Hello,

We supply parts to restorers of early-1950s light trucks. We need a new hand-cranked window regulator for the left door, the mechanism behind the inner panel that raises and lowers the glass. We expect to sell about 20,000 a year.

It must fit the door as it stands. Distances below are from the crank axis, rearward and up, or from the panel's mounting face (inside the door).

- Four 1/4-20 UNC x 3/8 inch screws come through the 1 mm panel at (-27.3, 26.2), (-17.6, -35.5), (105.2, 14.1) and (118.3, -54.3) mm. The panel has a 35 mm opening round the crank.
- The 75 mm handle has a 5/16 inch square socket and an M4 screw. Its square sits 17 to 28 mm from the mounting face, on the cabin side.
- The glass runs in side guides that keep it level. Its level sash channel has a 12.5 mm slot between 2 mm lips, centred 23.5 mm into the door, usable from 290 to 390 mm behind the crank.

The channel must travel from 165 mm below the crank to 150 mm above. The door has room for 25 mm more at each end. Nothing may reach more than 45 mm into the door or, apart from the handle shaft, 16 mm towards the cabin. Mass: 1.1 kg at most.

Glass and channel weigh up to 4 kg. Full travel should take no more than four turns, with no more than 20 N on the handle and 30 degrees of free play. The glass must stay wherever it is left, even with someone pulling it down with 200 N. People will also wind hard against the ends of travel: allow 100 N on the handle.

Rain runs down inside the door, and nobody will service the regulator once it is fitted.

We have a press shop, machining, welding, plating and assembly. Regular suppliers do castings, forgings, mouldings, powder parts, springs, headed parts and heat treatment.

Regards

The designer's answer:

## What the door fixes

I draw the regulator from the side facing the glass, with x along the line from crank to arm pivot. That line falls 10.2° towards the rear in the door. The pivot goes between the two rear screws, 105 mm from the crank, so it sits 103.3 mm behind the crank and 18.6 mm below it.

Three loads govern:

- **Lifting:** 40 N of glass.
- **Holding:** 40 + 200 = 240 N at the roller.
- **Cranking into a stop:** 100 N × 75 mm = 7.5 Nm on the spindle.

## Choosing how to lift and how to hold

| Question | Option | At the brief's limits | Verdict |
|---|---|---|---|
| Lift | One arm on a toothed sector | Needs one channel; the side guides keep the glass level | Chosen |
| | Crossed arms | A second 3 mm arm adds about 0.27 kg: 1.17 kg | Too heavy |
| | Cable and rail | The rail needs fixings above and below; the door has four holes | No fixings |
| Hold | Coil brake that grips when the glass drives it | Drags about 0.77 Nm when cranked | Chosen |
| | Constant friction disc | 3.8 Nm to hold means 50 N on the handle | Too stiff |
| | Self-locking worm | Its axis lies across the sector's; the handle's is parallel to it | Needs an extra angle drive |

## Arm length and swing

The 17 mm roller must stay inside the usable channel. With the arm level, that limits the arm to 390 - 8.5 - 103.3 = 278 mm. At the top the roller must be 168.6 mm above the pivot and still 195 mm behind it, which needs at least 258 mm. I take 272.3 mm.

The arm swings 40.35° each way about a position 2.8° above level. The roller then runs from 185 mm below the crank to 167 mm above.

## Teeth and turns

The sector is cut from a 111-tooth wheel of module 1.75 and meshes with a 7-tooth pinion, a ratio of 15.9. Full travel is 80.7° × 15.9 / 360 = 3.6 turns. A 10-tooth pinion would be quicker but would raise the brake's load from 3.8 to 5.4 Nm.

The rim is plain beyond its teeth. A pinion tooth runs against that land and ends the travel, so no separate stop is needed.

## Carrying half the glass

The heaviest glass puts 40 N × 0.272 m = 10.9 Nm on the level arm. With no help, the handle needs (10.9 / 15.9 + 0.77) / 0.075 = 19.4 N before any friction at teeth or pivot. That leaves only 0.6 N for them.

A flat spiral round the pivot pulls the arm up. Its strip is 2 × 15 mm and about 500 mm long, so its rate is 206,000 × 10 / 500 = 4.1 Nm per radian. Wound 75° at mid travel, it gives about 5.4 Nm there, 2.5 at the top and 8.3 at the bottom. The highest handle force falls to 15.3 N before tooth friction.

## A brake that the handle frees

Holding asks (65.3 - 5.4) / 15.9 = 3.8 Nm at the pinion. The brake is a coil of 2.5 × 2 mm wire pressing outward in a 28 mm cup, with two tangs turned inward. A dog on the pinion stands between the tangs.

- **Holding:** the dog pushes a tang from inside, the coil swells and locks.
- **Cranking:** the spindle's skirt pushes a tang from outside, the coil shrinks, and the skirt drives the dog through that tang.

Fitting winds the coil up 30°, which gives 0.77 Nm. Over 28.8 radians of contact at a friction of 0.08 it holds 0.77 × (e^2.3 - 1) = 6.9 Nm.

The dog has 5° to each tang and each tang 7.5° to the skirt, so a full reversal takes 25°. The hubs of pinion and spindle meet halfway between the tangs. One backs the dog and the other the skirt, which shortens both free lengths.

## Stacking it within the depth

The plate is a hat channel of 1.5 mm sheet. Its feet put the mounting face 11 mm behind the web, so the door screws end 3.5 mm short of the moving sector. Tapped straight, 1.5 mm sheet would give barely one thread; collars drawn from the feet give about 3.5 mm, 2 mm of it at full depth.

A hood lanced from the plate holds the pinion's pin from the glass side. The sector's rim passes under its lip, where a dimple 0.5 mm above the rim keeps it from lifting out of mesh. The cup rivets are countersunk because the sector runs 1 mm above the web.

The arm bears on a raised pad of the sector and stands 0.3 mm clear elsewhere, so the rivet clamps one seat only.

## Materials and processes at 20,000 a year

| Piece | Material | Process | What it asks of the shape |
|---|---|---|---|
| Base plate | S355, 1.5 mm | Blank, form, pierce, tap, zinc plate | One thickness, sloping walls |
| Sector | C45, 3 mm | Progressive die, induction-hardened rim, zinc plate | Rounded tooth roots, shallow emboss |
| Lift arm | S355, 3 mm | Blank, press steps, trim, pierce, zinc plate | Gentle ramps, holes in flats |
| Pivot stud, spring stud, tip stud, pinion pin, 3 cup rivets | C10C | Cold head, saw the pivot stud's slot, zinc plate, rivet | Modest heads, soft tails |
| Roller | 11SMnPb30 | Turn from bar, zinc plate | Groove open to the tool |
| Pinion with dog | Sintered steel | Press, sinter, harden, hone bore | Stepped levels, no undercut |
| Spindle | Zinc ZP5 | Die cast, drill, tap | Draft, cored middle and pocket |
| Brake cup | DC01, 1.2 mm | Draw in stages, plunge neck, pierce, zinc plate | Generous radii |
| Brake spring | Spring steel wire | Coil | Tang bends of one thickness inside |
| Balance spring | Spring steel strip | Wind soft, harden, phosphate | Tight end bends formed before hardening |

There are no catalogue parts. The screws and handle belong to the door.

## Order of assembly

1. Rivet the pinion pin into the hood and slide the pinion on from behind.
2. Put spindle and brake spring into the greased cup. Seat the cup with the dog between the tangs and set three rivets.
3. Rivet sector to arm with the spring stud, and the roller to the arm with the tip stud.
4. Slide the rim under the hood's lip into mesh, then rivet the pivot stud through arm, sector and plate.
5. Lay the spiral slack in the pivot's slot, wind it and spring its hook under the stud's head.

## Check against the brief

| Target | Verdict |
|---|---|
| Travel -165 to +150 mm | Met: -185 to +167 |
| Within 25 mm of extra room | Met: 20 below, 17 above |
| Channel used 290 to 390 mm | Met: roller centre 302 to 376, its edges 294 to 384 |
| Four turns | Met: 3.6 |
| 20 N on the handle | To be tested: about 16 N expected with tooth friction |
| 30° free play | Met: 25° + about 2° of tooth backlash = 27° |
| Hold 200 N plus glass | To be tested: 6.9 Nm calculated against 3.8 |
| 100 N against the stops | Open: the pinion pin has no real margin (see below), and tooth stress at the land must be worked out; then to be tested |
| 45 mm into the door | Met: 38.1, over the spring stud's head |
| 16 mm towards the cabin | Met: 13.8, at the cup's neck |
| 1.1 kg | Met: 0.90. A 4 mm arm and sector with a 2 mm plate would use up the margin |
| Door screws, handle, sash channel, panel opening | Met: collars within 0.1 mm of the screws; square 17.3 to 28.3 mm out, with 0.9 mm end play that takes in 17 to 28; 12 mm groove in the 12.5 mm slot, 23.5 mm in; 30.4 mm cup in the 35 mm opening |
| Water, no service | To be tested: plating and grease, no seals. Pinion and both springs have no zinc; their rust protection must be settled before release |

**Weak spots still open:**

- The brake depends on friction. It holds the full pull only down to about 0.062. The lowest friction in the greased cup must be measured; if it is less, the coil needs more turns.
- With the brake locked, the dog's 10° between the tangs lets the glass move 3 mm, plus tooth backlash. The buyer must be asked whether that will do.
- With the full 100 N on the handle against the top stop or frozen glass, I estimate up to 390 MPa in the pinion pin against a yield near 400. The pin must become thicker or of stronger steel. The zinc spindle will also bed in where pin and tang press on it.
- The balance spring peaks at an estimated 1,230 MPa with the glass down, against a yield of about 1,500. Its fatigue life is still to be worked out; too short a life would call for a longer strip.

First samples should be cranked against both stops at 7.5 Nm.

design.py (build123d, millimetres) builds the pieces and their assembly, and ends with product, the parts list, where each made piece names the folder of its shop programs. Its other words: bodies: what moves as one, the first standing still; joins: how the copies of a body hold; joints: a tree, each at 0 in the pose drawn; holds_by: the pair that keeps a setting, or hand, or load; stops: copies that meet at the end of a range; couples: gears, screws, belts and cables; followers: pushed along until they touch; springs: their two ends; order: each copy with the way it comes from, and how far; show: about six seconds of the product at work; stands: false if it is held, hung or bolted down; mounted: what a wall, door or bench holds; set: formed after fitting; pushed: stays until it is moved on; part_of: the larger machine; carries: the load of its use; yearly: how many are made in a year; spec: the ratings, loads, sizes and flows of such a product.

FILE: design.py
"""Manual single-arm window regulator, left hand.

Pieces are drawn with the gear side up: z = 0 is the face of the base plate's web,
and the pinion lies on -x from the pivot.
"""
from math import acos, asin, atan2, cos, degrees, pi, radians, sin, sqrt, tan

from build123d import *


# Gears: the sector's involute flanks are drawn straight
MODULE, PRESSURE_ANGLE, BACKLASH = 1.75, 25, 0.1
WHEEL_TEETH, WHEEL_SHIFT, SECTOR_TEETH = 111, 0.5, 25
PINION_TEETH, PINION_SHIFT, PINION_ROOT_R, PINION_TIP_R = 7, 0.5, 4.7, 8.4
CENTRES, SECTOR_TIP_R, SECTOR_ROOT_R = 105, 100, 96.25
RATIO = WHEEL_TEETH / PINION_TEETH
SWING = 40.35  # each way, until a pinion tooth meets the plain end of the rim

# Base plate; corners are (x, y, radius)
PLATE_T, PLATE_BEND_R, COIN_R = 1.5, 1.5, 0.8
PLATE_OUTLINE = [(-150, 22, 2), (-131, 29.5, 10), (-59, 33, 100), (-10, 39.5, 30), (11, 37.5, 2), (11, 18, 3),
                 (35, 0, 10), (35, -38.5, 3), (7, -39.5, 10), (-8, -36, 30), (-70, -36, 100), (-105, -41, 30), (-127, -49, 3)]
WEB_OUTLINE = [(-175, 0.5, 0), (-104, 21.5, 60), (60, 21.5, 0), (60, -19, 0), (-100, -27, 100), (-175, -27, 0)]
CHANNEL_DEPTH, WALL_DRAFT = 7, 15
FEET = [(-136.5, 21, 18), (-116, -38, 198), (-4, 32.5, 0), (21, -32.5, 180)]  # x, y, turn
FOOT_W, FOOT_RAMP, FOOT_DROP = 14, 4, 2.5
FOOT_Z = -CHANNEL_DEPTH - FOOT_DROP
DOOR_SCREW_D, DOOR_SCREW_PITCH = 6.35, 1.27  # 1/4-20 UNC x 3/8, through a door panel of 1 mm
COLLAR_BORE, COLLAR_H, COLLAR_ROOT_R = 5.1, 2.5, 0.5  # drawn from each foot at the tap's core size
BOSS_D, BOSS_H = 22, 1  # the sector lies on this boss and on the track
TRACK_AT, TRACK_L, TRACK_W = 78, 20, 4
HOOD_TOP_R, HOOD_FOOT_R, HOOD_H, HOOD_FLARE = 11, 15.7, 6.8, 18
LIP_AT, LIP_R = 11.5, 5
LANCE_W = 2.2  # the slit round the lip, under the sector
RELIEF_AT, RELIEF_L, RELIEF_W, RELIEF_TURN = (5, 17), 7, 4, 12
DIMPLE_D, DIMPLE_H, PIN_BOSS_D, PIN_BOSS_H, COIN_RAMP = 5, 0.8, 8.5, 0.8, 1

# Sector and lift arm
SHEET_T, ARM_BEND_R = 3, 6
SEAT_RELIEF = 0.3  # the arm is riveted down on the emboss alone, and stands clear of the sector's face
SECTOR_Z = BOSS_H
SECTOR_TOP = SECTOR_Z + SHEET_T
ARM_Z = SECTOR_TOP + SEAT_RELIEF
ARM_TOP = ARM_Z + SHEET_T
SECTOR_SPAN, SECTOR_APEX, SECTOR_HUB_R = 93.5, 32, 18.5
SECTOR_HOLE_D, SECTOR_HOLE_AT, SECTOR_HOLE_ANGLE = 13.5, 72, 34.5
TAIL_RISE, TIP_RISE = 2, 4
EMBOSS_D, EMBOSS_H = 23, TAIL_RISE + SEAT_RELIEF
PIVOT_BORE, STUD_HOLE_D = 16, 6
SPRING_STUD_AT = 55
INNER_LEG, INNER_ANGLE, OUTER_LEG, OUTER_ANGLE = 113.5, -5, 168, 25
TAIL_W, ROOT_W, KNEE_W, TIP_W, KNEE_R = 26, 44, 33.5, 23.5, 65
TAIL_STEP, HUB_STEP, TIP_STEP = (15.5, 19.5), (24.5, 30.5), (11, 20)  # top and foot, from each hole
TAIL_TOP, TIP_TOP = ARM_TOP + TAIL_RISE, ARM_Z + TIP_RISE

# A pressing is the sheet between two formed blocks, which reach past its outline
PLATE_BLOCK_AT, PLATE_BLOCK, ARM_BLOCK_ENDS, ARM_BLOCK_W, BLOCK_H = (-58, -5), (210, 130), (-90, 300), 180, 20

# Studs and roller
RIVET_PLAY, RUNNING_PLAY, END_PLAY = 0.2, 0.25, 0.4
POST_D, PIVOT_FLANGE_D, PIVOT_FLANGE_H, SLOT_W, SLOT_ANGLE = 12, 19, 2, 2.3, 92
PIVOT_SQUARE, SQUARE_R, PIVOT_UPSET_D = 11, 1.5, 17
STUD_UPSET_D, UPSET_H = 9, 1.5
SPRING_STUD_D, SPRING_STUD_HEAD_D, STUD_HEAD_H = 10, 14, 2
TIP_STUD_D, TIP_HEAD_D = 7.94, 11.5  # 5/16 inch roller rivet
ROLLER_BORE, ROLLER_BACK_D, ROLLER_FRONT_D, ROLLER_CHAMFER = 8.1, 17, 14.5, 0.3
ROLLER_W, ROLLER_RIM, GROOVE_D, GROOVE_W = 8, 1.5, 12, 3  # takes the lips of the sash channel

# Balance spring; the hook's pull crowds the turns on one side, where they are wound 0.35 apart and not touching
STRIP_T, STRIP_W = 2, 15
SPIRAL_Z = ARM_TOP + END_PLAY + PIVOT_FLANGE_H
OPEN_SIDE, OPEN_RADII = 130, (8, 10.5, 13.3, 16.8, 20.7)
CLOSE_R, CLOSE_PITCH, LAST_R = 10.3, 2.35, 21.5
INNER_BEND_R, HOOK_ANGLE, HOOK_LEG = 2.2, 130, 7
HOOK_PLAY, HOOK_PULL = 0.4, -45  # the hook is wider than its stud, and drawn against it this way
SPIRAL_PRELOAD = 75

# Spring brake. Cranking: the spindle's skirt pushes a tang, so that the coil slackens and slides round,
# and drives the pinion's dog through that tang. Holding: the dog pushes a tang from the other side,
# so that the coil swells and locks in the cup
CUP_T, CUP_BORE, CUP_MOUTH_R, CUP_FLOOR_R, NECK_BORE, NECK_H, NECK_BEND_R = 1.2, 28, 2.4, 3.6, 12, 3, 0.6
CUP_FLANGE_R, CUP_EAR_R = 18, 4.5
RIVET_CIRCLE_R, RIVET_D, RIVET_HEAD_D, RIVET_UPSET_D = 20, 3, 5.1, 4.6
RIVET_ANGLES = (32, 152, 266)
PIN_BORE, PIN_PLAY, PIN_L, PIN_COLLAR_D, PIN_HOLE_D, PIN_UPSET_D, PIN_UPSET_H = 6, 0.1, 28, 7.5, 4.6, 6, 1.2
PINION_FACE, DISC_T, ROTOR_R, STACK_PLAY, DOG_L, DOG_INNER_R = 4.5, 4.5, 11.1, 0.3, 13, 6.1
# The hubs of pinion and spindle meet halfway between the tangs: one backs the dog, the other the skirt
PINION_HUB_D, PINION_HUB_L, HUB_GAP = 13, 6.5, 0.6
BUTTRESS_T, DOG_ROOT_R = 1.8, 1.2  # the pinion's hub runs out along the flank that the far tang pushes
POCKET_R, POCKET_W, POCKET_SPAN = 6.5, 2.5, 110  # cored between the spindle's hub and skirt; it leaves a rib at each edge
WIRE_T, WIRE_W, COILS, COIL_PITCH = 2.5, 2, 5, 2.1  # flat wire, wound on edge
COIL_START, TANG_BEND_R, TANG_L = 75, 3.75, 2  # each tang bends square off the coil, so many degrees from the dog's middle
BRAKE_PRELOAD = 30  # degrees: free, the coil is 0.5 larger than the cup's bore
# Degrees on each side: dog to tang, tang to skirt. The brake locks and frees as long as both are left,
# which is with the tangs from 10 degrees too close to 15 too wide
DOG_PLAY, TANG_PLAY = 5, 7.5
SKIRT_T, SKIRT_NOSE_R, SPINDLE_FLOOR_R, SPINDLE_FLOOR_T, SPINDLE_HUB_D, SPINDLE_L = 3.5, 2.1, 11.3, 2.5, 10.6, 8
SKIRT_DRAFT, CORE_DRAFT, SHAFT_DRAFT = 1.6, 1.2, 0.6
HANDLE_SQUARE, HANDLE_R, HANDLE_L, HANDLE_SCREW_D, HANDLE_THREAD_L = 7.94, 1, 11, 4, 9  # 5/16 inch square, M4
CORE_D, TAP_DRILL_D = 5.1, 3.3
SOCKET_D, SOCKET_L, NECK_PLAY = 6.05, 13, 0.15  # the spindle leans on the cup's neck before it binds on the pin
PIN_SEAT = HOOD_H + PIN_BOSS_H - PLATE_T
PINION_TOP = HOOD_H - PLATE_T - DIMPLE_H
PIN_COLLAR_H = PIN_SEAT - PINION_TOP - STACK_PLAY
DISC_Z = PINION_TOP - PINION_FACE - DISC_T
PINION_HUB_END = DISC_Z - PINION_HUB_L
SKIRT_TOP, SPINDLE_HUB_TOP = DISC_Z - STACK_PLAY, PINION_HUB_END - HUB_GAP
SPINDLE_FLOOR = DISC_Z - DOG_L - STACK_PLAY
SHOULDER_Z = SPINDLE_FLOOR - SPINDLE_FLOOR_T
SPINDLE_END = SHOULDER_Z - SPINDLE_L - HANDLE_L
CUP_FLOOR = SHOULDER_Z - STACK_PLAY
NECK_END = CUP_FLOOR - CUP_T - NECK_H
COIL_R, COIL_Z = (CUP_BORE - WIRE_T) / 2, CUP_FLOOR + CUP_FLOOR_R + WIRE_W / 2  # it rests on the cup's corner radius
COIL_ANGLE = 360 * COILS - 2 * COIL_START
COIL_H = COIL_PITCH * COIL_ANGLE / 360
PINION_SWING = SWING * RATIO

PIVOT_HEIGHT, LEAN = 59.1, -10.2
GLASS_N, PRY_N = 40, 200  # heaviest glass, and a hand pulling it down
HAND_NM = 7.5  # 100 N on the door's 75 mm handle

UP = (Align.CENTER, Align.CENTER, Align.MIN)
DOWN = (Align.CENTER, Align.CENTER, Align.MAX)


def polar(radius, angle):
    return Vector(radius * cos(radians(angle)), radius * sin(radians(angle)))


PINION_AT = Vector(-CENTRES, 0)
SPRING_STUD = Vector(-SPRING_STUD_AT, 0)
KNEE = polar(INNER_LEG, INNER_ANGLE)
TIP = KNEE + polar(OUTER_LEG, OUTER_ANGLE)
RIVETS = [polar(RIVET_CIRCLE_R, angle) for angle in RIVET_ANGLES]
SECTOR_HOLES = [polar(SECTOR_HOLE_AT, 180 + side * SECTOR_HOLE_ANGLE) for side in (-1, 1)]


def corner(point, radius=0):
    return point.X, point.Y, radius


def rounded(corners):
    """A face from corners (x, y, radius)."""
    with BuildSketch(mode=Mode.PRIVATE) as shape:
        with BuildLine():
            FilletPolyline([c[:2] for c in corners], radius=[c[2] for c in corners], close=True)
        make_face()
    return shape.face()


def wedge(angle, length):
    """A slice about the origin, centred on +x."""
    return rounded([(0, 0, 0), corner(polar(length, -angle / 2)), corner(polar(length, angle / 2))])


def ramp(top, foot, height, under, bend_r=PLATE_BEND_R, sheet=PLATE_T, start=0):
    """Half section of a pressed step, at a depth `under` the sheet's raised face."""
    shift = under * tan(atan2(height, foot - top) / 2)
    root_r = bend_r + under
    toe = foot - shift + root_r * tan(atan2(height, foot - top) / 2) + 0.1
    return rounded([(start, -under - 1, 0), (toe, -under - 1, 0), (toe, -under, 0), (foot - shift, -under, root_r),
                    (top - shift, height - under, bend_r + sheet - under), (start, height - under, 0)])


def turned(section, length=0):
    """A half section turned about z; with a length, drawn out along +x into a rib."""
    with BuildPart(mode=Mode.PRIVATE) as body:
        with BuildSketch(Plane.YZ):
            add(section)
        revolve(axis=Axis.Z, revolution_arc=180 if length else 360)
        if length:
            extrude(body.faces().filter_by(Plane.YZ), amount=length / 2, dir=(1, 0, 0))
            mirror(about=Plane.YZ.offset(length / 2))
    return body.part


def lip_corners(grow, reach):
    """The hood's pointed lip about the pinion's axis, with flanks at 45 degrees."""
    apex = LIP_AT + (LIP_R + grow) * sqrt(2)
    return [(apex - reach, -reach, 0), (apex, 0, LIP_R + grow), (apex - reach, reach, 0)]


def lance_face():
    """The cut that frees the lip, with a relief at each end."""
    x, y = RELIEF_AT
    with BuildSketch(mode=Mode.PRIVATE) as lance:
        add(rounded(lip_corners(LANCE_W, y) + lip_corners(0, y)[::-1]))
        for side in (-1, 1):
            with Locations((x, side * y)):
                SlotOverall(RELIEF_L, RELIEF_W, rotation=side * RELIEF_TURN)
    return Pos(PINION_AT) * lance.face()


def channel_form(under):
    """The hat section: flanges with four sunk feet, and the web between them."""
    with BuildPart(mode=Mode.PRIVATE) as foot:
        with BuildSketch(Plane.XZ.offset(-20)):
            add(ramp(FOOT_W / 2, FOOT_W / 2 + FOOT_RAMP, FOOT_DROP, PLATE_T - under))
            mirror(about=Plane.YZ)
        extrude(amount=40)
    with BuildPart(mode=Mode.PRIVATE) as web:
        root = Plane.XY.offset(-2 * CHANNEL_DEPTH)
        with BuildSketch(root):
            add(rounded(WEB_OUTLINE))
            offset(amount=2 * CHANNEL_DEPTH * tan(radians(WALL_DRAFT)) - under / cos(radians(WALL_DRAFT)), kind=Kind.INTERSECTION)
        extrude(amount=2 * CHANNEL_DEPTH - under, dir=(0, 0, 1))
        draft(web.faces() - web.faces().filter_by(Plane.XY), root, WALL_DRAFT)
    with BuildPart(mode=Mode.PRIVATE) as channel:
        with Locations((*PLATE_BLOCK_AT, -CHANNEL_DEPTH - under)):
            Box(*PLATE_BLOCK, BLOCK_H - under, align=DOWN)
        with Locations([Pos(x, y, -CHANNEL_DEPTH - PLATE_T) * Rot(Z=turn) * Rot(X=180) for x, y, turn in FEET]):
            add(foot.part, mode=Mode.SUBTRACT)
        add(web.part)
        with Locations(PLATE_BLOCK_AT):
            Box(*PLATE_BLOCK, 2 * BLOCK_H, mode=Mode.INTERSECT)
        walls = [f for f in channel.faces() if abs(f.normal_at().Z - sin(radians(WALL_DRAFT))) < 0.001]
        creases = [e for f in walls for e in f.edges() if abs(e.tangent_at(0.5).Z) < 0.8 and e.center().Z < -CHANNEL_DEPTH / 2]
        fillet(creases, PLATE_BEND_R + under)
        rim = channel.faces().sort_by(Axis.Z)[-1].edges()
        fillet(rim - rim.filter_by(Axis.Y), PLATE_BEND_R + PLATE_T - under)
    return channel.part


def hood_form(under):
    """Round behind the pinion, flaring toward the sector, and ending at the lance."""
    with BuildPart(mode=Mode.PRIVATE) as hood:
        with BuildSketch(Plane.YZ.rotated((0, 0, HOOD_FLARE))):
            add(ramp(HOOD_TOP_R, HOOD_FOOT_R, HOOD_H, under))
        revolve(axis=Axis.Z, revolution_arc=180 - 2 * HOOD_FLARE)
        extrude([f for f in hood.faces().filter_by(GeomType.PLANE) if abs(f.normal_at().Z) < 0.001], amount=30)
        with BuildSketch(Plane.XY.offset(-under - 1)):
            add(wedge(2 * HOOD_FLARE, 30))
        extrude(amount=HOOD_H + 1)
        with BuildSketch():
            add(rounded(lip_corners((LANCE_W + PLATE_T) / 2 - under, 45)))
        extrude(amount=2 * HOOD_H, both=True, mode=Mode.INTERSECT)
    return hood.part


def collar_form(under):
    """A collar drawn up from a foot: its outside (under = 0) or its bore (under = PLATE_T)."""
    wall, bend_r = COLLAR_BORE / 2 + PLATE_T - under, COLLAR_ROOT_R + under
    toe = wall + bend_r + 0.1
    return turned(rounded([(0, -under - 1, 0), (toe, -under - 1, 0), (toe, -under, 0), (wall, -under, bend_r),
                           (wall, COLLAR_H, 0), (0, COLLAR_H, 0)]))


def plate_form(under):
    """All that lies behind the plate's gear side (under = 0) or its back (under = PLATE_T)."""
    with BuildPart(mode=Mode.PRIVATE) as form:
        add(channel_form(under))
        with Locations([(x, y, FOOT_Z) for x, y, _ in FEET]):
            add(collar_form(under))
        with Locations(PINION_AT):
            add(hood_form(under))
            with Locations((0, 0, HOOD_H)):
                add(turned(ramp(PIN_BOSS_D / 2, PIN_BOSS_D / 2 + COIN_RAMP, PIN_BOSS_H, under, COIN_R)))
            with Locations(Pos(LIP_AT, 0, HOOD_H - PLATE_T) * Rot(X=180)):
                add(turned(ramp(DIMPLE_D / 2, DIMPLE_D / 2 + COIN_RAMP, DIMPLE_H, PLATE_T - under, COIN_R)), mode=Mode.SUBTRACT)
        add(turned(ramp(BOSS_D / 2, BOSS_D / 2 + 2 * BOSS_H, BOSS_H, under)))
        with Locations(Location((-TRACK_AT, -TRACK_L / 2), 90)):
            add(turned(ramp(TRACK_W / 2, TRACK_W / 2 + 2 * BOSS_H, BOSS_H, under), TRACK_L))
    return form.part


def make_base_plate():
    with BuildPart() as plate:
        with BuildSketch():
            add(rounded(PLATE_OUTLINE))
            add(lance_face(), mode=Mode.SUBTRACT)
            RectangleRounded(PIVOT_SQUARE, PIVOT_SQUARE, SQUARE_R, rotation=SLOT_ANGLE, mode=Mode.SUBTRACT)
        extrude(amount=15, both=True)
        add(plate_form(0), mode=Mode.INTERSECT)
        add(plate_form(PLATE_T), mode=Mode.SUBTRACT)
        with Locations([(x, y, FOOT_Z) for x, y, _ in FEET]):
            Hole(DOOR_SCREW_D / 2)
        with Locations(PINION_AT):
            Hole(PIN_HOLE_D / 2)
            with Locations(RIVETS):
                CounterSinkHole((RIVET_D + RIVET_PLAY) / 2, RIVET_HEAD_D / 2, 2 * PLATE_T, 90)
    return plate.part


def half_tooth(radius, teeth, shift=0):
    """Half the angle that an involute tooth takes up at a radius."""
    alpha = radians(PRESSURE_ANGLE)
    here = acos(min(1, MODULE * teeth / 2 * cos(alpha) / radius))
    thick = MODULE * (pi / 2 + 2 * shift * tan(alpha)) - BACKLASH / 2
    return degrees(thick / (MODULE * teeth) + tan(alpha) - alpha - tan(here) + here)


def sector_corners():
    tip_r, root_r, pitch = SECTOR_TIP_R, SECTOR_ROOT_R, 360 / WHEEL_TEETH
    corners = [(SECTOR_APEX, 0, SECTOR_HUB_R), corner(polar(tip_r, 180 - SECTOR_SPAN / 2), 1.5)]
    for k in range(SECTOR_TEETH + 1):
        gap = 180 + (k - SECTOR_TEETH / 2) * pitch
        for side, r, rounding in (-1, tip_r, 0.3), (-1, root_r, 0.6), (1, root_r, 0.6), (1, tip_r, 0.3):
            corners.append(corner(polar(r, gap + side * (pitch / 2 - half_tooth(r, WHEEL_TEETH, WHEEL_SHIFT))), rounding))
    return corners + [corner(polar(tip_r, 180 + SECTOR_SPAN / 2), 1.5)]


def make_sector():
    with BuildPart() as sector:
        with BuildSketch(Plane.XY.offset(SECTOR_Z)):
            add(rounded(sector_corners()))
        extrude(amount=SHEET_T)
        for z, mode in (SECTOR_TOP, Mode.ADD), (SECTOR_Z, Mode.SUBTRACT):
            with Locations((-SPRING_STUD_AT, 0, z)):
                Cone(EMBOSS_D / 2 + EMBOSS_H, EMBOSS_D / 2, EMBOSS_H, align=UP, mode=mode)
        Hole(PIVOT_BORE / 2)
        with Locations(SPRING_STUD):
            Hole(STUD_HOLE_D / 2)
        with Locations(SECTOR_HOLES):
            Hole(SECTOR_HOLE_D / 2)
    return sector.part


def arm_corners(trim=0):
    """The arm in plan, or its blank with trim stock all round."""
    tail, root, knee, tip = (width / 2 + trim for width in (TAIL_W, ROOT_W, KNEE_W, TIP_W))
    tail_y = tail * tan(pi / 4 - asin((root - tail) / SPRING_STUD_AT) / 2)
    lower, upper = ([(-SPRING_STUD_AT - tail, side * tail_y, tail - 0.2), (0, side * root, ROOT_W),
                     corner(KNEE + polar(knee, (INNER_ANGLE + OUTER_ANGLE) / 2 + side * 90), KNEE_R),
                     corner(TIP + polar(tip * sqrt(2), OUTER_ANGLE + side * 45), tip - 0.1)] for side in (-1, 1))
    return lower + upper[::-1]


def arm_form(under):
    """All that lies behind the arm's front (under = 0) or its back (under = SHEET_T)."""
    left, right = ARM_BLOCK_ENDS
    with BuildPart(mode=Mode.PRIVATE) as form:
        with BuildSketch(Plane.XZ):
            Polygon((left, -BLOCK_H), (right, -BLOCK_H), (right, ARM_Z - under), (0, ARM_Z - under),
                    (0, ARM_TOP - under), (left, ARM_TOP - under), align=None)
        extrude(amount=ARM_BLOCK_W / 2, both=True)
        with Locations((0, 0, ARM_Z)):
            add(turned(ramp(*HUB_STEP, SHEET_T, under, ARM_BEND_R, SHEET_T)))
        with Locations((-SPRING_STUD_AT, 0, ARM_TOP)):
            add(turned(ramp(*TAIL_STEP, TAIL_RISE, under, ARM_BEND_R, SHEET_T)))
        with BuildSketch(Plane(TIP + (0, 0, ARM_Z), x_dir=polar(-1, OUTER_ANGLE), z_dir=polar(1, OUTER_ANGLE + 90))):
            add(ramp(*TIP_STEP, TIP_RISE, under, ARM_BEND_R, SHEET_T, start=-TIP_W))
        extrude(amount=TIP_W, both=True)
    return form.part


def make_lift_arm():
    with BuildPart() as arm:
        with BuildSketch():
            add(rounded(arm_corners()))
        extrude(amount=12)
        add(arm_form(0), mode=Mode.INTERSECT)
        add(arm_form(SHEET_T), mode=Mode.SUBTRACT)
        Hole(PIVOT_BORE / 2)
        with Locations(SPRING_STUD, TIP):
            Hole(STUD_HOLE_D / 2)
    return arm.part


def shoulder_rivet(grip, body_d, body_l, head_d, crown_r):
    """A headed stud with its shoulder on z = 0, and its tail upset behind the grip."""
    tail, upset, top = (STUD_HOLE_D - RIVET_PLAY) / 2, STUD_UPSET_D / 2, body_l + STUD_HEAD_H
    with BuildPart() as stud:
        with BuildSketch(Plane.XZ):
            add(rounded([(0, -grip - UPSET_H, 0), (upset, -grip - UPSET_H, 0.8), (upset, -grip, 0), (tail, -grip, 0),
                         (tail, 0, 0), (body_d / 2, 0, 0.2), (body_d / 2, body_l, 0.2), (head_d / 2, body_l, 0.3),
                         (head_d / 2, top, crown_r), (0, top, 0)]))
        revolve(axis=Axis.Z)
    return stud.part


def make_spring_stud():
    body_l = SPIRAL_Z + STRIP_W + END_PLAY - TAIL_TOP
    return shoulder_rivet(2 * SHEET_T, SPRING_STUD_D, body_l, SPRING_STUD_HEAD_D, 1)

def make_tip_stud():
    return shoulder_rivet(SHEET_T, TIP_STUD_D, ROLLER_W + END_PLAY, TIP_HEAD_D, 1.5)


def roller_corners():
    flank = (ROLLER_W - GROOVE_W) / 2
    return [(ROLLER_BORE / 2, 0), (ROLLER_BACK_D / 2, 0), (ROLLER_BACK_D / 2, ROLLER_RIM), (GROOVE_D / 2, flank),
            (GROOVE_D / 2, flank + GROOVE_W), (ROLLER_FRONT_D / 2, ROLLER_W - ROLLER_RIM),
            (ROLLER_FRONT_D / 2, ROLLER_W), (ROLLER_BORE / 2, ROLLER_W)]


def make_roller():
    with BuildPart() as roller:
        with BuildSketch(Plane.XZ):
            Polygon(*roller_corners(), align=None)
        revolve(axis=Axis.Z)
        chamfer(roller.edges().group_by(Axis.Z)[-1].sort_by(SortBy.LENGTH)[-1], ROLLER_CHAMFER)
    return roller.part


def pivot_body():
    """Journal, flange and spring post."""
    journal, flange, post = (PIVOT_BORE - RUNNING_PLAY) / 2, PIVOT_FLANGE_D / 2, POST_D / 2
    neck, top = SPIRAL_Z - PIVOT_FLANGE_H, SPIRAL_Z + STRIP_W
    return turned(rounded([(0, BOSS_H, 0), (journal, BOSS_H, 0.2), (journal, neck, 0.2), (flange, neck, 0.3),
                           (flange, SPIRAL_Z, 0.3), (post, SPIRAL_Z, 0), (post, top, 0.5), (0, top, 0)]))


def make_pivot_stud():
    """Its slot lies along x."""
    square = PIVOT_SQUARE - RIVET_PLAY
    with BuildPart() as stud:
        add(pivot_body())
        with BuildSketch(Plane.XY.offset(BOSS_H)):
            RectangleRounded(square, square, SQUARE_R)
        extrude(amount=-PLATE_T)
        with Locations((0, 0, BOSS_H - PLATE_T)):
            Cylinder(PIVOT_UPSET_D / 2, UPSET_H, align=DOWN)
        fillet(stud.edges().sort_by(Axis.Z)[0], 0.8)
        with Locations((0, 0, SPIRAL_Z)):
            Box(PIVOT_FLANGE_D, SLOT_W, STRIP_W, align=UP, mode=Mode.SUBTRACT)
    return stud.part


def spiral_path():
    """The strip's middle line: its start, its heading, and moves (length) or (radius, degrees to the left)."""
    first_r, hook_r = OPEN_RADII[0], (SPRING_STUD_D + STRIP_T) / 2 + HOOK_PLAY
    skew = degrees(asin(INNER_BEND_R / (first_r - INNER_BEND_R)))
    moves = [(POST_D / 2 + INNER_BEND_R / tan(radians(skew)),), (INNER_BEND_R, -90 - skew),
             (first_r, OPEN_SIDE - (SLOT_ANGLE + 180 - skew))]
    radii = [r for k, wide in enumerate(OPEN_RADII) for r in (wide, CLOSE_R + k * CLOSE_PITCH)]
    moves += [((a + b) / 2, -180) for a, b in zip(radii, radii[1:])]
    span = SPRING_STUD + polar(HOOK_PLAY, HOOK_PULL) - polar(LAST_R - radii[-1], OPEN_SIDE)
    slant = asin((LAST_R + hook_r) / span.length)
    heading = degrees(atan2(span.Y, span.X) - slant) % 360
    moves += [(LAST_R, heading - OPEN_SIDE - 90), (span.length * cos(slant),), (hook_r, HOOK_ANGLE), (HOOK_LEG,)]
    return polar(POST_D / 2, SLOT_ANGLE), SLOT_ANGLE + 180, moves


def spiral_line():
    at, heading, moves = spiral_path()
    with BuildLine(mode=Mode.PRIVATE) as path:
        for size, *turn in moves:
            edge = JernArc(at, polar(1, heading), size, *turn) if turn else Line(at, at + polar(size, heading))
            at, heading = edge @ 1, heading + sum(turn)
    return path.wire(), at


def make_balance_spring():
    start, heading, _ = spiral_path()
    line, _ = spiral_line()
    with BuildPart() as spring:
        with BuildSketch(Plane(start, x_dir=(0, 0, 1), z_dir=polar(1, heading))):
            Rectangle(STRIP_W, STRIP_T)
        sweep(path=line)
    return spring.part


def pinion_face():
    base_r = MODULE * PINION_TEETH / 2 * cos(radians(PRESSURE_ANGLE))
    radii = [base_r + (PINION_TIP_R - base_r) * share for share in (0, 0.1, 0.3, 0.6, 1)]
    with BuildSketch(mode=Mode.PRIVATE) as tooth:
        with BuildLine():
            a, b = (Spline([polar(r, side * half_tooth(r, PINION_TEETH, PINION_SHIFT)) for r in radii]) for side in (-1, 1))
            ThreePointArc(a @ 1, (PINION_TIP_R, 0), b @ 1)
            Polyline(b @ 0, (0, 0), a @ 0)
        make_face()
    with BuildSketch(mode=Mode.PRIVATE) as gear:
        Circle(PINION_ROOT_R)
        with PolarLocations(0, PINION_TEETH, 180):
            add(tooth.face())
        fillet([v for v in gear.vertices() if Vector(v).length < PINION_ROOT_R + 0.01 and abs(v.Y) > 0.01], 0.5)
    return gear.face()


def between_tangs(play, upper, lower):
    """The slice between two flanks along the tangs, so far inside the middle line of each, and then `play` degrees further out."""
    angle = radians(COIL_START + play)
    apex = Pos((TANG_BEND_R + (upper + lower) / 2) / sin(angle), (lower - upper) / 2 / cos(angle))
    return apex * wedge(2 * degrees(angle), 4 * CUP_BORE)


def dog_face():
    with BuildSketch(mode=Mode.PRIVATE) as dog:
        Circle(ROTOR_R)
        Circle(DOG_INNER_R, mode=Mode.SUBTRACT)
        add(between_tangs(-DOG_PLAY, WIRE_T / 2, WIRE_T / 2), mode=Mode.INTERSECT)
        fillet(dog.vertices().group_by(Axis.X)[0], 0.5)
    return dog.face()


def hub_face():
    with BuildSketch(mode=Mode.PRIVATE) as hub:
        Circle(ROTOR_R)
        add(between_tangs(-DOG_PLAY, WIRE_T / 2, WIRE_T / 2 - BUTTRESS_T), mode=Mode.INTERSECT)
        Circle(PINION_HUB_D / 2)
        fillet(hub.vertices().sort_by_distance((0, 0, 0))[:2], DOG_ROOT_R)
    return hub.face()


def make_pinion():
    """Teeth, disc, hub, and the dog that stands between the brake spring's tangs."""
    with BuildPart() as pinion:
        with BuildSketch(Plane.XY.offset(PINION_TOP)):
            add(pinion_face())
        extrude(amount=-PINION_FACE)
        with Locations((0, 0, DISC_Z)):
            Cylinder(ROTOR_R + 1, DISC_T, align=UP)
        with BuildSketch(Plane.XY.offset(DISC_Z)):
            add(hub_face())
        extrude(amount=-PINION_HUB_L)
        fillet(pinion.faces().filter_by(Plane.XY).sort_by(Axis.Z)[1].inner_wires().edges(), 0.5)
        with BuildSketch(Plane.XY.offset(PINION_HUB_END)) as dog:
            add(dog_face())
        extrude(amount=PINION_HUB_L - DOG_L)
        hub_end = pinion.faces().filter_by(Plane.XY).sort_by(Axis.Z)[1]
        fillet([e for e in hub_end.edges() if dog.sketch.distance_to(e @ 0.5) < 0.001], DOG_ROOT_R)
        Cylinder(ROTOR_R, 3 * DOG_L, rotation=(0, 0, 90), mode=Mode.INTERSECT)
        Hole(PIN_BORE / 2)
    return pinion.part


def make_pinion_pin():
    """Its collar bears under the hood on z = 0, and its tail is riveted over outside."""
    body, collar, tail, upset = (PIN_BORE - PIN_PLAY) / 2, PIN_COLLAR_D / 2, (PIN_HOLE_D - PIN_PLAY) / 2, PIN_UPSET_D / 2
    top, end = -PLATE_T - PIN_UPSET_H, PIN_COLLAR_H + PIN_L
    with BuildPart() as pin:
        with BuildSketch(Plane.XZ):
            add(rounded([(0, top, 0), (upset, top, 0.8), (upset, -PLATE_T, 0), (tail, -PLATE_T, 0), (tail, 0, 0), (collar, 0, 0.4),
                         (collar, PIN_COLLAR_H, 0.2), (body, PIN_COLLAR_H, 0.2), (body, end, 0.5), (0, end, 0)]))
        revolve(axis=Axis.Z)
    return pin.part


def make_brake_spring():
    """Wound left-handed, so that the glass loads the tang at the dog's root."""
    with BuildPart() as spring:
        for side, z in (1, COIL_H), (-1, 0):
            with BuildLine():
                bend = JernArc(polar(COIL_R, side * COIL_START) + (0, 0, z), polar(1, side * (COIL_START - 90)), TANG_BEND_R, -side * 90)
                Line(bend @ 1, bend @ 1 + (bend % 1) * TANG_L)
            with BuildSketch(Plane(bend @ 0, x_dir=(0, 0, 1), z_dir=bend % 0)) as wire:
                Rectangle(WIRE_W, WIRE_T)
            sweep()
        coil = Edge.make_helix(COIL_PITCH, COIL_H, COIL_R, lefthand=True).rotate(Axis.Z, -COIL_START)
        sweep(wire.sketch, coil, is_frenet=True)
    return spring.part


def skirt_face():
    """The skirt's outline at its foot. Its rounded edges nest in the tangs' bends, and stand forward by what the draft takes off at each tang."""
    upper, lower = ((COIL_Z + z - WIRE_W / 2 - SPINDLE_FLOOR) * tan(radians(SKIRT_DRAFT)) - WIRE_T / 2 for z in (COIL_H, 0))
    with BuildSketch(mode=Mode.PRIVATE) as skirt:
        Circle(ROTOR_R)
        add(between_tangs(TANG_PLAY, upper, lower), mode=Mode.SUBTRACT)
        fillet([v for v in skirt.vertices() if abs(v.Y) > ROTOR_R - SKIRT_T], SKIRT_NOSE_R)
    return skirt.face()


def make_spindle(machined=True):
    """As cast, it has a cored hole in place of the pin's socket and the handle screw's thread."""
    skirt_h, hub_h, square_z = SKIRT_TOP - SPINDLE_FLOOR, SPINDLE_HUB_TOP - SPINDLE_FLOOR, SPINDLE_END + HANDLE_L
    skirt, core, shaft = (tan(radians(angle)) for angle in (SKIRT_DRAFT, CORE_DRAFT, SHAFT_DRAFT))
    journal, hub, inner, pilot = (NECK_BORE - NECK_PLAY) / 2, SPINDLE_HUB_D / 2, ROTOR_R - SKIRT_T, TAP_DRILL_D / 2 - 0.1
    with BuildPart() as spindle:
        with BuildSketch(Plane.XZ):
            add(rounded([(0, square_z, 0), (journal - SPINDLE_L * shaft, square_z, 0.3), (journal, SHOULDER_Z, 1),
                         (SPINDLE_FLOOR_R - SPINDLE_FLOOR_T * skirt, SHOULDER_Z, 0.5), (SPINDLE_FLOOR_R, SPINDLE_FLOOR, 0),
                         (0, SPINDLE_FLOOR, 0)]))
        revolve(axis=Axis.Z)
        with BuildSketch(Plane.XY.offset(SPINDLE_FLOOR)):
            add(skirt_face())
        extrude(amount=skirt_h, dir=(0, 0, 1), taper=SKIRT_DRAFT)
        add(turned(rounded([(0, SPINDLE_HUB_TOP, 0), (inner + hub_h * skirt, SPINDLE_HUB_TOP, 1), (inner + skirt_h * skirt, SKIRT_TOP, 0),
                            (0, SKIRT_TOP, 0)])), mode=Mode.SUBTRACT)
        add(turned(rounded([(0, SPINDLE_FLOOR - 1, 0), (hub + 1.5, SPINDLE_FLOOR, 0), (hub + hub_h * skirt, SPINDLE_FLOOR, 0.5),
                            (hub, SPINDLE_HUB_TOP, 0), (0, SPINDLE_HUB_TOP, 0)])))
        with BuildSketch(Plane.XY.offset(SKIRT_TOP)):
            SlotArc(Edge.make_circle(POCKET_R, start_angle=180 - POCKET_SPAN / 2, end_angle=180 + POCKET_SPAN / 2), POCKET_W)
        extrude(amount=-skirt_h, taper=SKIRT_DRAFT, mode=Mode.SUBTRACT)
        fillet(spindle.faces().filter_by(Plane.XY).group_by(Axis.Z)[2].sort_by(Axis.X)[0].edges(), 0.5)
        with BuildSketch(Plane.XY.offset(square_z)):
            RectangleRounded(HANDLE_SQUARE, HANDLE_SQUARE, HANDLE_R)
        extrude(amount=-HANDLE_L, taper=SHAFT_DRAFT)
        with BuildSketch(Plane.XZ):
            Polygon((0, SPINDLE_END), (pilot, SPINDLE_END), (pilot - HANDLE_L * skirt, square_z),
                    (CORE_D / 2 - (SPINDLE_HUB_TOP - square_z) * core, square_z), (CORE_D / 2, SPINDLE_HUB_TOP),
                    (0, SPINDLE_HUB_TOP), align=None)
        revolve(axis=Axis.Z, mode=Mode.SUBTRACT)
        if machined:
            Hole(TAP_DRILL_D / 2)
            with Locations((0, 0, SPINDLE_HUB_TOP)):
                Hole(SOCKET_D / 2, SOCKET_L)
            with Locations((0, 0, SPINDLE_END)):
                Hole(HANDLE_SCREW_D / 2, HANDLE_THREAD_L)
    return spindle.part


def cup_wall(out, rim):
    """The cup's inside (out = 0) or outside (out = CUP_T), from the flange's rim to the neck's end."""
    wall, neck = CUP_BORE / 2 + out, NECK_BORE / 2 + out
    return [(rim, -PLATE_T - out, 0), (wall, -PLATE_T - out, CUP_MOUTH_R + CUP_T - out), (wall, CUP_FLOOR - out, CUP_FLOOR_R + out),
            (neck, CUP_FLOOR - out, NECK_BEND_R + CUP_T - out), (neck, NECK_END, 0)]


def make_brake_cup():
    rim = RIVET_CIRCLE_R + 2 * CUP_EAR_R
    with BuildPart() as cup:
        with BuildSketch(Plane.XZ):
            add(rounded(cup_wall(0, rim) + cup_wall(CUP_T, rim)[::-1]))
        revolve(axis=Axis.Z)
        with BuildSketch() as flange:
            Circle(CUP_FLANGE_R)
            with Locations(RIVETS):
                Circle(CUP_EAR_R)
            fillet([v for v in flange.vertices() if abs(Vector(v).length - CUP_FLANGE_R) < 0.01 and abs(v.Y) > 0.01], 2 * CUP_EAR_R)
        extrude(amount=NECK_END, mode=Mode.INTERSECT)
        with Locations(RIVETS):
            Hole((RIVET_D + RIVET_PLAY) / 2)
    return cup.part


def make_cup_rivet():
    """Countersunk 90 degrees, so that the sector passes over it."""
    shank, head, upset, grip = RIVET_D / 2, RIVET_HEAD_D / 2, RIVET_UPSET_D / 2, PLATE_T + CUP_T
    with BuildPart() as rivet:
        with BuildSketch(Plane.XZ):
            add(rounded([(0, -grip - UPSET_H, 0), (upset, -grip - UPSET_H, 0.8), (upset, -grip, 0), (shank, -grip, 0),
                         (shank, shank - head, 0), (head, 0, 0), (head, 0.2, 0), (0, 0.2, 0)]))
        revolve(axis=Axis.Z)
    return rivet.part


DOOR = Location((0, 0, PIVOT_HEIGHT), (90, 0, LEAN))
GEAR_SIDE, CRANK_SIDE = [0, -1, 0], [0, 1, 0]


def spot(point, z):
    return list((DOOR * Pos(point.X, point.Y, z)).position)


if __name__ == "__main__":
    brake, rivet = DOOR * Pos(PINION_AT), make_cup_rivet()
    # At rest, the balance spring holds the dog against one tang
    assembly = Compound(children=[
        DOOR * make_base_plate(),  # Base plate-1
        DOOR * make_sector(),  # Sector-1
        DOOR * make_lift_arm(),  # Lift arm-1
        DOOR * Rot(Z=SLOT_ANGLE) * make_pivot_stud(),  # Pivot stud-1
        DOOR * Pos(Z=SPIRAL_Z + STRIP_W / 2) * make_balance_spring(),  # Balance spring-1
        DOOR * Pos(-SPRING_STUD_AT, 0, TAIL_TOP) * make_spring_stud(),  # Spring stud-1
        DOOR * Pos(TIP.X, TIP.Y, TIP_TOP) * make_tip_stud(),  # Tip stud-1
        DOOR * Pos(TIP.X, TIP.Y, TIP_TOP + END_PLAY / 2) * make_roller(),  # Roller-1
        brake * make_pinion(),  # Pinion-1
        brake * Pos(Z=PIN_SEAT) * Rot(X=180) * make_pinion_pin(),  # Pinion pin-1
        brake * Rot(Z=DOG_PLAY) * Pos(Z=COIL_Z) * make_brake_spring(),  # Brake spring-1
        brake * Rot(Z=DOG_PLAY) * make_spindle(),  # Spindle-1
        brake * make_brake_cup(),  # Brake cup-1
        *[brake * Pos(at) * rivet for at in RIVETS],  # Cup rivet
    ])

product = {
    "name": "Manual window regulator, left hand",
    "yearly": 20000,
    "pieces": {
        # Plate and arm are of the cold-forming grade S355MC
        "Base plate": {"folder": "base_plate", "material": "structural steel S355", "finish": "zinc steel"},
        "Sector": {"folder": "sector", "material": "steel C45", "finish": "zinc steel"},
        "Lift arm": {"folder": "lift_arm", "material": "structural steel S355", "finish": "zinc steel"},
        "Pivot stud": {"folder": "pivot_stud", "material": "cold-heading steel C10C", "finish": "zinc steel", "set": True},
        "Balance spring": {"folder": "balance_spring", "material": "spring steel", "finish": "blackened steel"},
        "Spring stud": {"folder": "spring_stud", "material": "cold-heading steel C10C", "finish": "zinc steel", "set": True},
        # The tip stud's dark finish is black-passivated zinc
        "Tip stud": {"folder": "tip_stud", "material": "cold-heading steel C10C", "finish": "blackened steel", "set": True},
        "Roller": {"folder": "roller", "material": "free-cutting steel 11SMnPb30", "finish": "zinc steel"},
        "Pinion": {"folder": "pinion", "material": "sintered steel", "finish": "blackened steel"},
        "Pinion pin": {"folder": "pinion_pin", "material": "cold-heading steel C10C", "finish": "zinc steel", "set": True},
        "Brake spring": {"folder": "brake_spring", "material": "spring steel", "finish": "blackened steel"},
        "Spindle": {"folder": "spindle", "material": "zinc", "finish": "zinc"},  # alloy ZP5
        "Brake cup": {"folder": "brake_cup", "material": "steel DC01", "finish": "zinc steel"},
        "Cup rivet": {"folder": "cup_rivet", "material": "cold-heading steel C10C", "finish": "zinc steel", "set": True},
    },
    "bodies": {
        "frame": ["Base plate-1"],
        "crank": ["Spindle-1"],
        "coil": ["Brake spring-1"],
        "pinion": ["Pinion-1"],
        "arm": ["Sector-1", "Lift arm-1", "Spring stud-1", "Tip stud-1"],
        "roller": ["Roller-1"],
    },
    "joins": [
        ["Pivot stud-1", "Base plate-1", "stake"], ["Pinion pin-1", "Base plate-1", "stake"],
        ["Spring stud-1", "Sector-1", "stake"], ["Spring stud-1", "Lift arm-1", "stake"], ["Tip stud-1", "Lift arm-1", "stake"],
        *[[f"Cup rivet-{k}", held, "stake"] for k in (1, 2, 3) for held in ("Base plate-1", "Brake cup-1")],
    ],
    "joints": [
        # The hand turns the spindle by the door's 75 mm handle, which is not among the pieces
        {"name": "crank", "type": "hinge", "on": "frame", "moves": "crank", "at": spot(PINION_AT, 0), "axis": GEAR_SIDE,
         "range": [-PINION_SWING - 2 * DOG_PLAY - TANG_PLAY, PINION_SWING + TANG_PLAY]},
        {"name": "coil", "type": "hinge", "on": "frame", "moves": "coil", "at": spot(PINION_AT, 0), "axis": GEAR_SIDE,
         "range": [-PINION_SWING - 2 * DOG_PLAY, PINION_SWING], "holds_by": ["Brake spring-1", "Brake cup-1"]},
        {"name": "pinion", "type": "hinge", "on": "frame", "moves": "pinion", "at": spot(PINION_AT, 0), "axis": GEAR_SIDE,
         "range": [-PINION_SWING, PINION_SWING], "holds_by": ["Pinion-1", "Brake spring-1"]},
        {"name": "lift", "type": "hinge", "on": "frame", "moves": "arm", "at": spot(Vector(), ARM_Z), "axis": GEAR_SIDE,
         "range": [-SWING, SWING]},
        {"name": "roller", "type": "hinge", "on": "arm", "moves": "roller", "at": spot(TIP, TIP_TOP + ROLLER_W / 2), "axis": GEAR_SIDE},
    ],
    "couples": [{"follows": "lift", "drive": "pinion", "ratio": -1 / RATIO, "between": ["Sector-1", "Pinion-1"]}],
    "followers": [{"joint": "coil", "between": ["Brake spring-1", "Spindle-1"], "pushed": True},
                  {"joint": "pinion", "between": ["Pinion-1", "Brake spring-1"], "pushed": True}],
    "stops": [{"joint": "pinion", "at": end * PINION_SWING, "between": ["Pinion-1", "Sector-1"]} for end in (-1, 1)],
    "springs": [{"copy": "Balance spring-1", "from": ["frame", spot(spiral_path()[0], SPIRAL_Z + STRIP_W / 2)],
                 "to": ["arm", spot(spiral_line()[1], SPIRAL_Z + STRIP_W / 2)]}],
    "order": [
        # Cup, teeth, pivot, roller and spiral are greased as they go in; the grease is no piece
        {"put": ["Base plate-1"]},
        {"put": ["Pinion pin-1"], "from": CRANK_SIDE, "travel": 30},
        {"put": ["Pinion-1"], "from": CRANK_SIDE, "travel": 30},
        {"group": "brake", "steps": [
            {"put": ["Brake cup-1"]},
            {"put": ["Spindle-1"], "from": GEAR_SIDE, "travel": 50},
            {"put": ["Brake spring-1"], "from": GEAR_SIDE, "travel": 20}]},
        {"put": ["@brake"], "from": CRANK_SIDE, "travel": 30},
        {"put": ["Cup rivet-1", "Cup rivet-2", "Cup rivet-3"], "from": GEAR_SIDE, "travel": 20},
        {"group": "lever", "steps": [
            {"put": ["Sector-1"]},
            {"put": ["Lift arm-1"], "from": GEAR_SIDE, "travel": 20},
            {"put": ["Spring stud-1"], "from": GEAR_SIDE, "travel": 20},
            {"put": ["Roller-1"], "from": GEAR_SIDE, "travel": 20},
            {"put": ["Tip stud-1"], "from": GEAR_SIDE, "travel": 25}]},
        {"put": ["@lever"], "path": [[15 * cos(radians(LEAN)), 0, 15 * sin(radians(LEAN))], [0, -30, 0]]},
        {"put": ["Pivot stud-1"], "from": GEAR_SIDE, "travel": 30},
        # The spiral is laid slack in the slot, then wound up and its hook sprung under the stud's head
        {"put": ["Balance spring-1"], "from": GEAR_SIDE, "travel": 20},
    ],
    "show": [{"move": {"crank": -PINION_SWING}, "seconds": 1.6}, {"move": {"crank": PINION_SWING}, "seconds": 3},
             {"move": {"crank": 0}, "seconds": 1.6}],
    "carries": [{"on": ["Roller-1"], "newtons": GLASS_N}],
    "spec": {"size": [430, 65, 145], "grams": 900, "mates": [["Base plate-1", "1/4-20"], ["Spindle-1", "M4"]],
             "work": [{"drive": "crank", "by": "hand", "out": "lift", "travel": 2 * SWING, "newtons": GLASS_N * TIP.length}],
             "loads": [{"on": "Roller-1", "newtons": PRY_N, "way": [0, 0, -1], "at": spot(TIP, TIP_TOP + ROLLER_W / 2)},
                       {"joint": "crank", "newton_metres": HAND_NM}]},
    # The door's four screws hold the plate by its tapped collars
    "stands": False, "mounted": ["Base plate-1"], "part_of": "truck door",
}
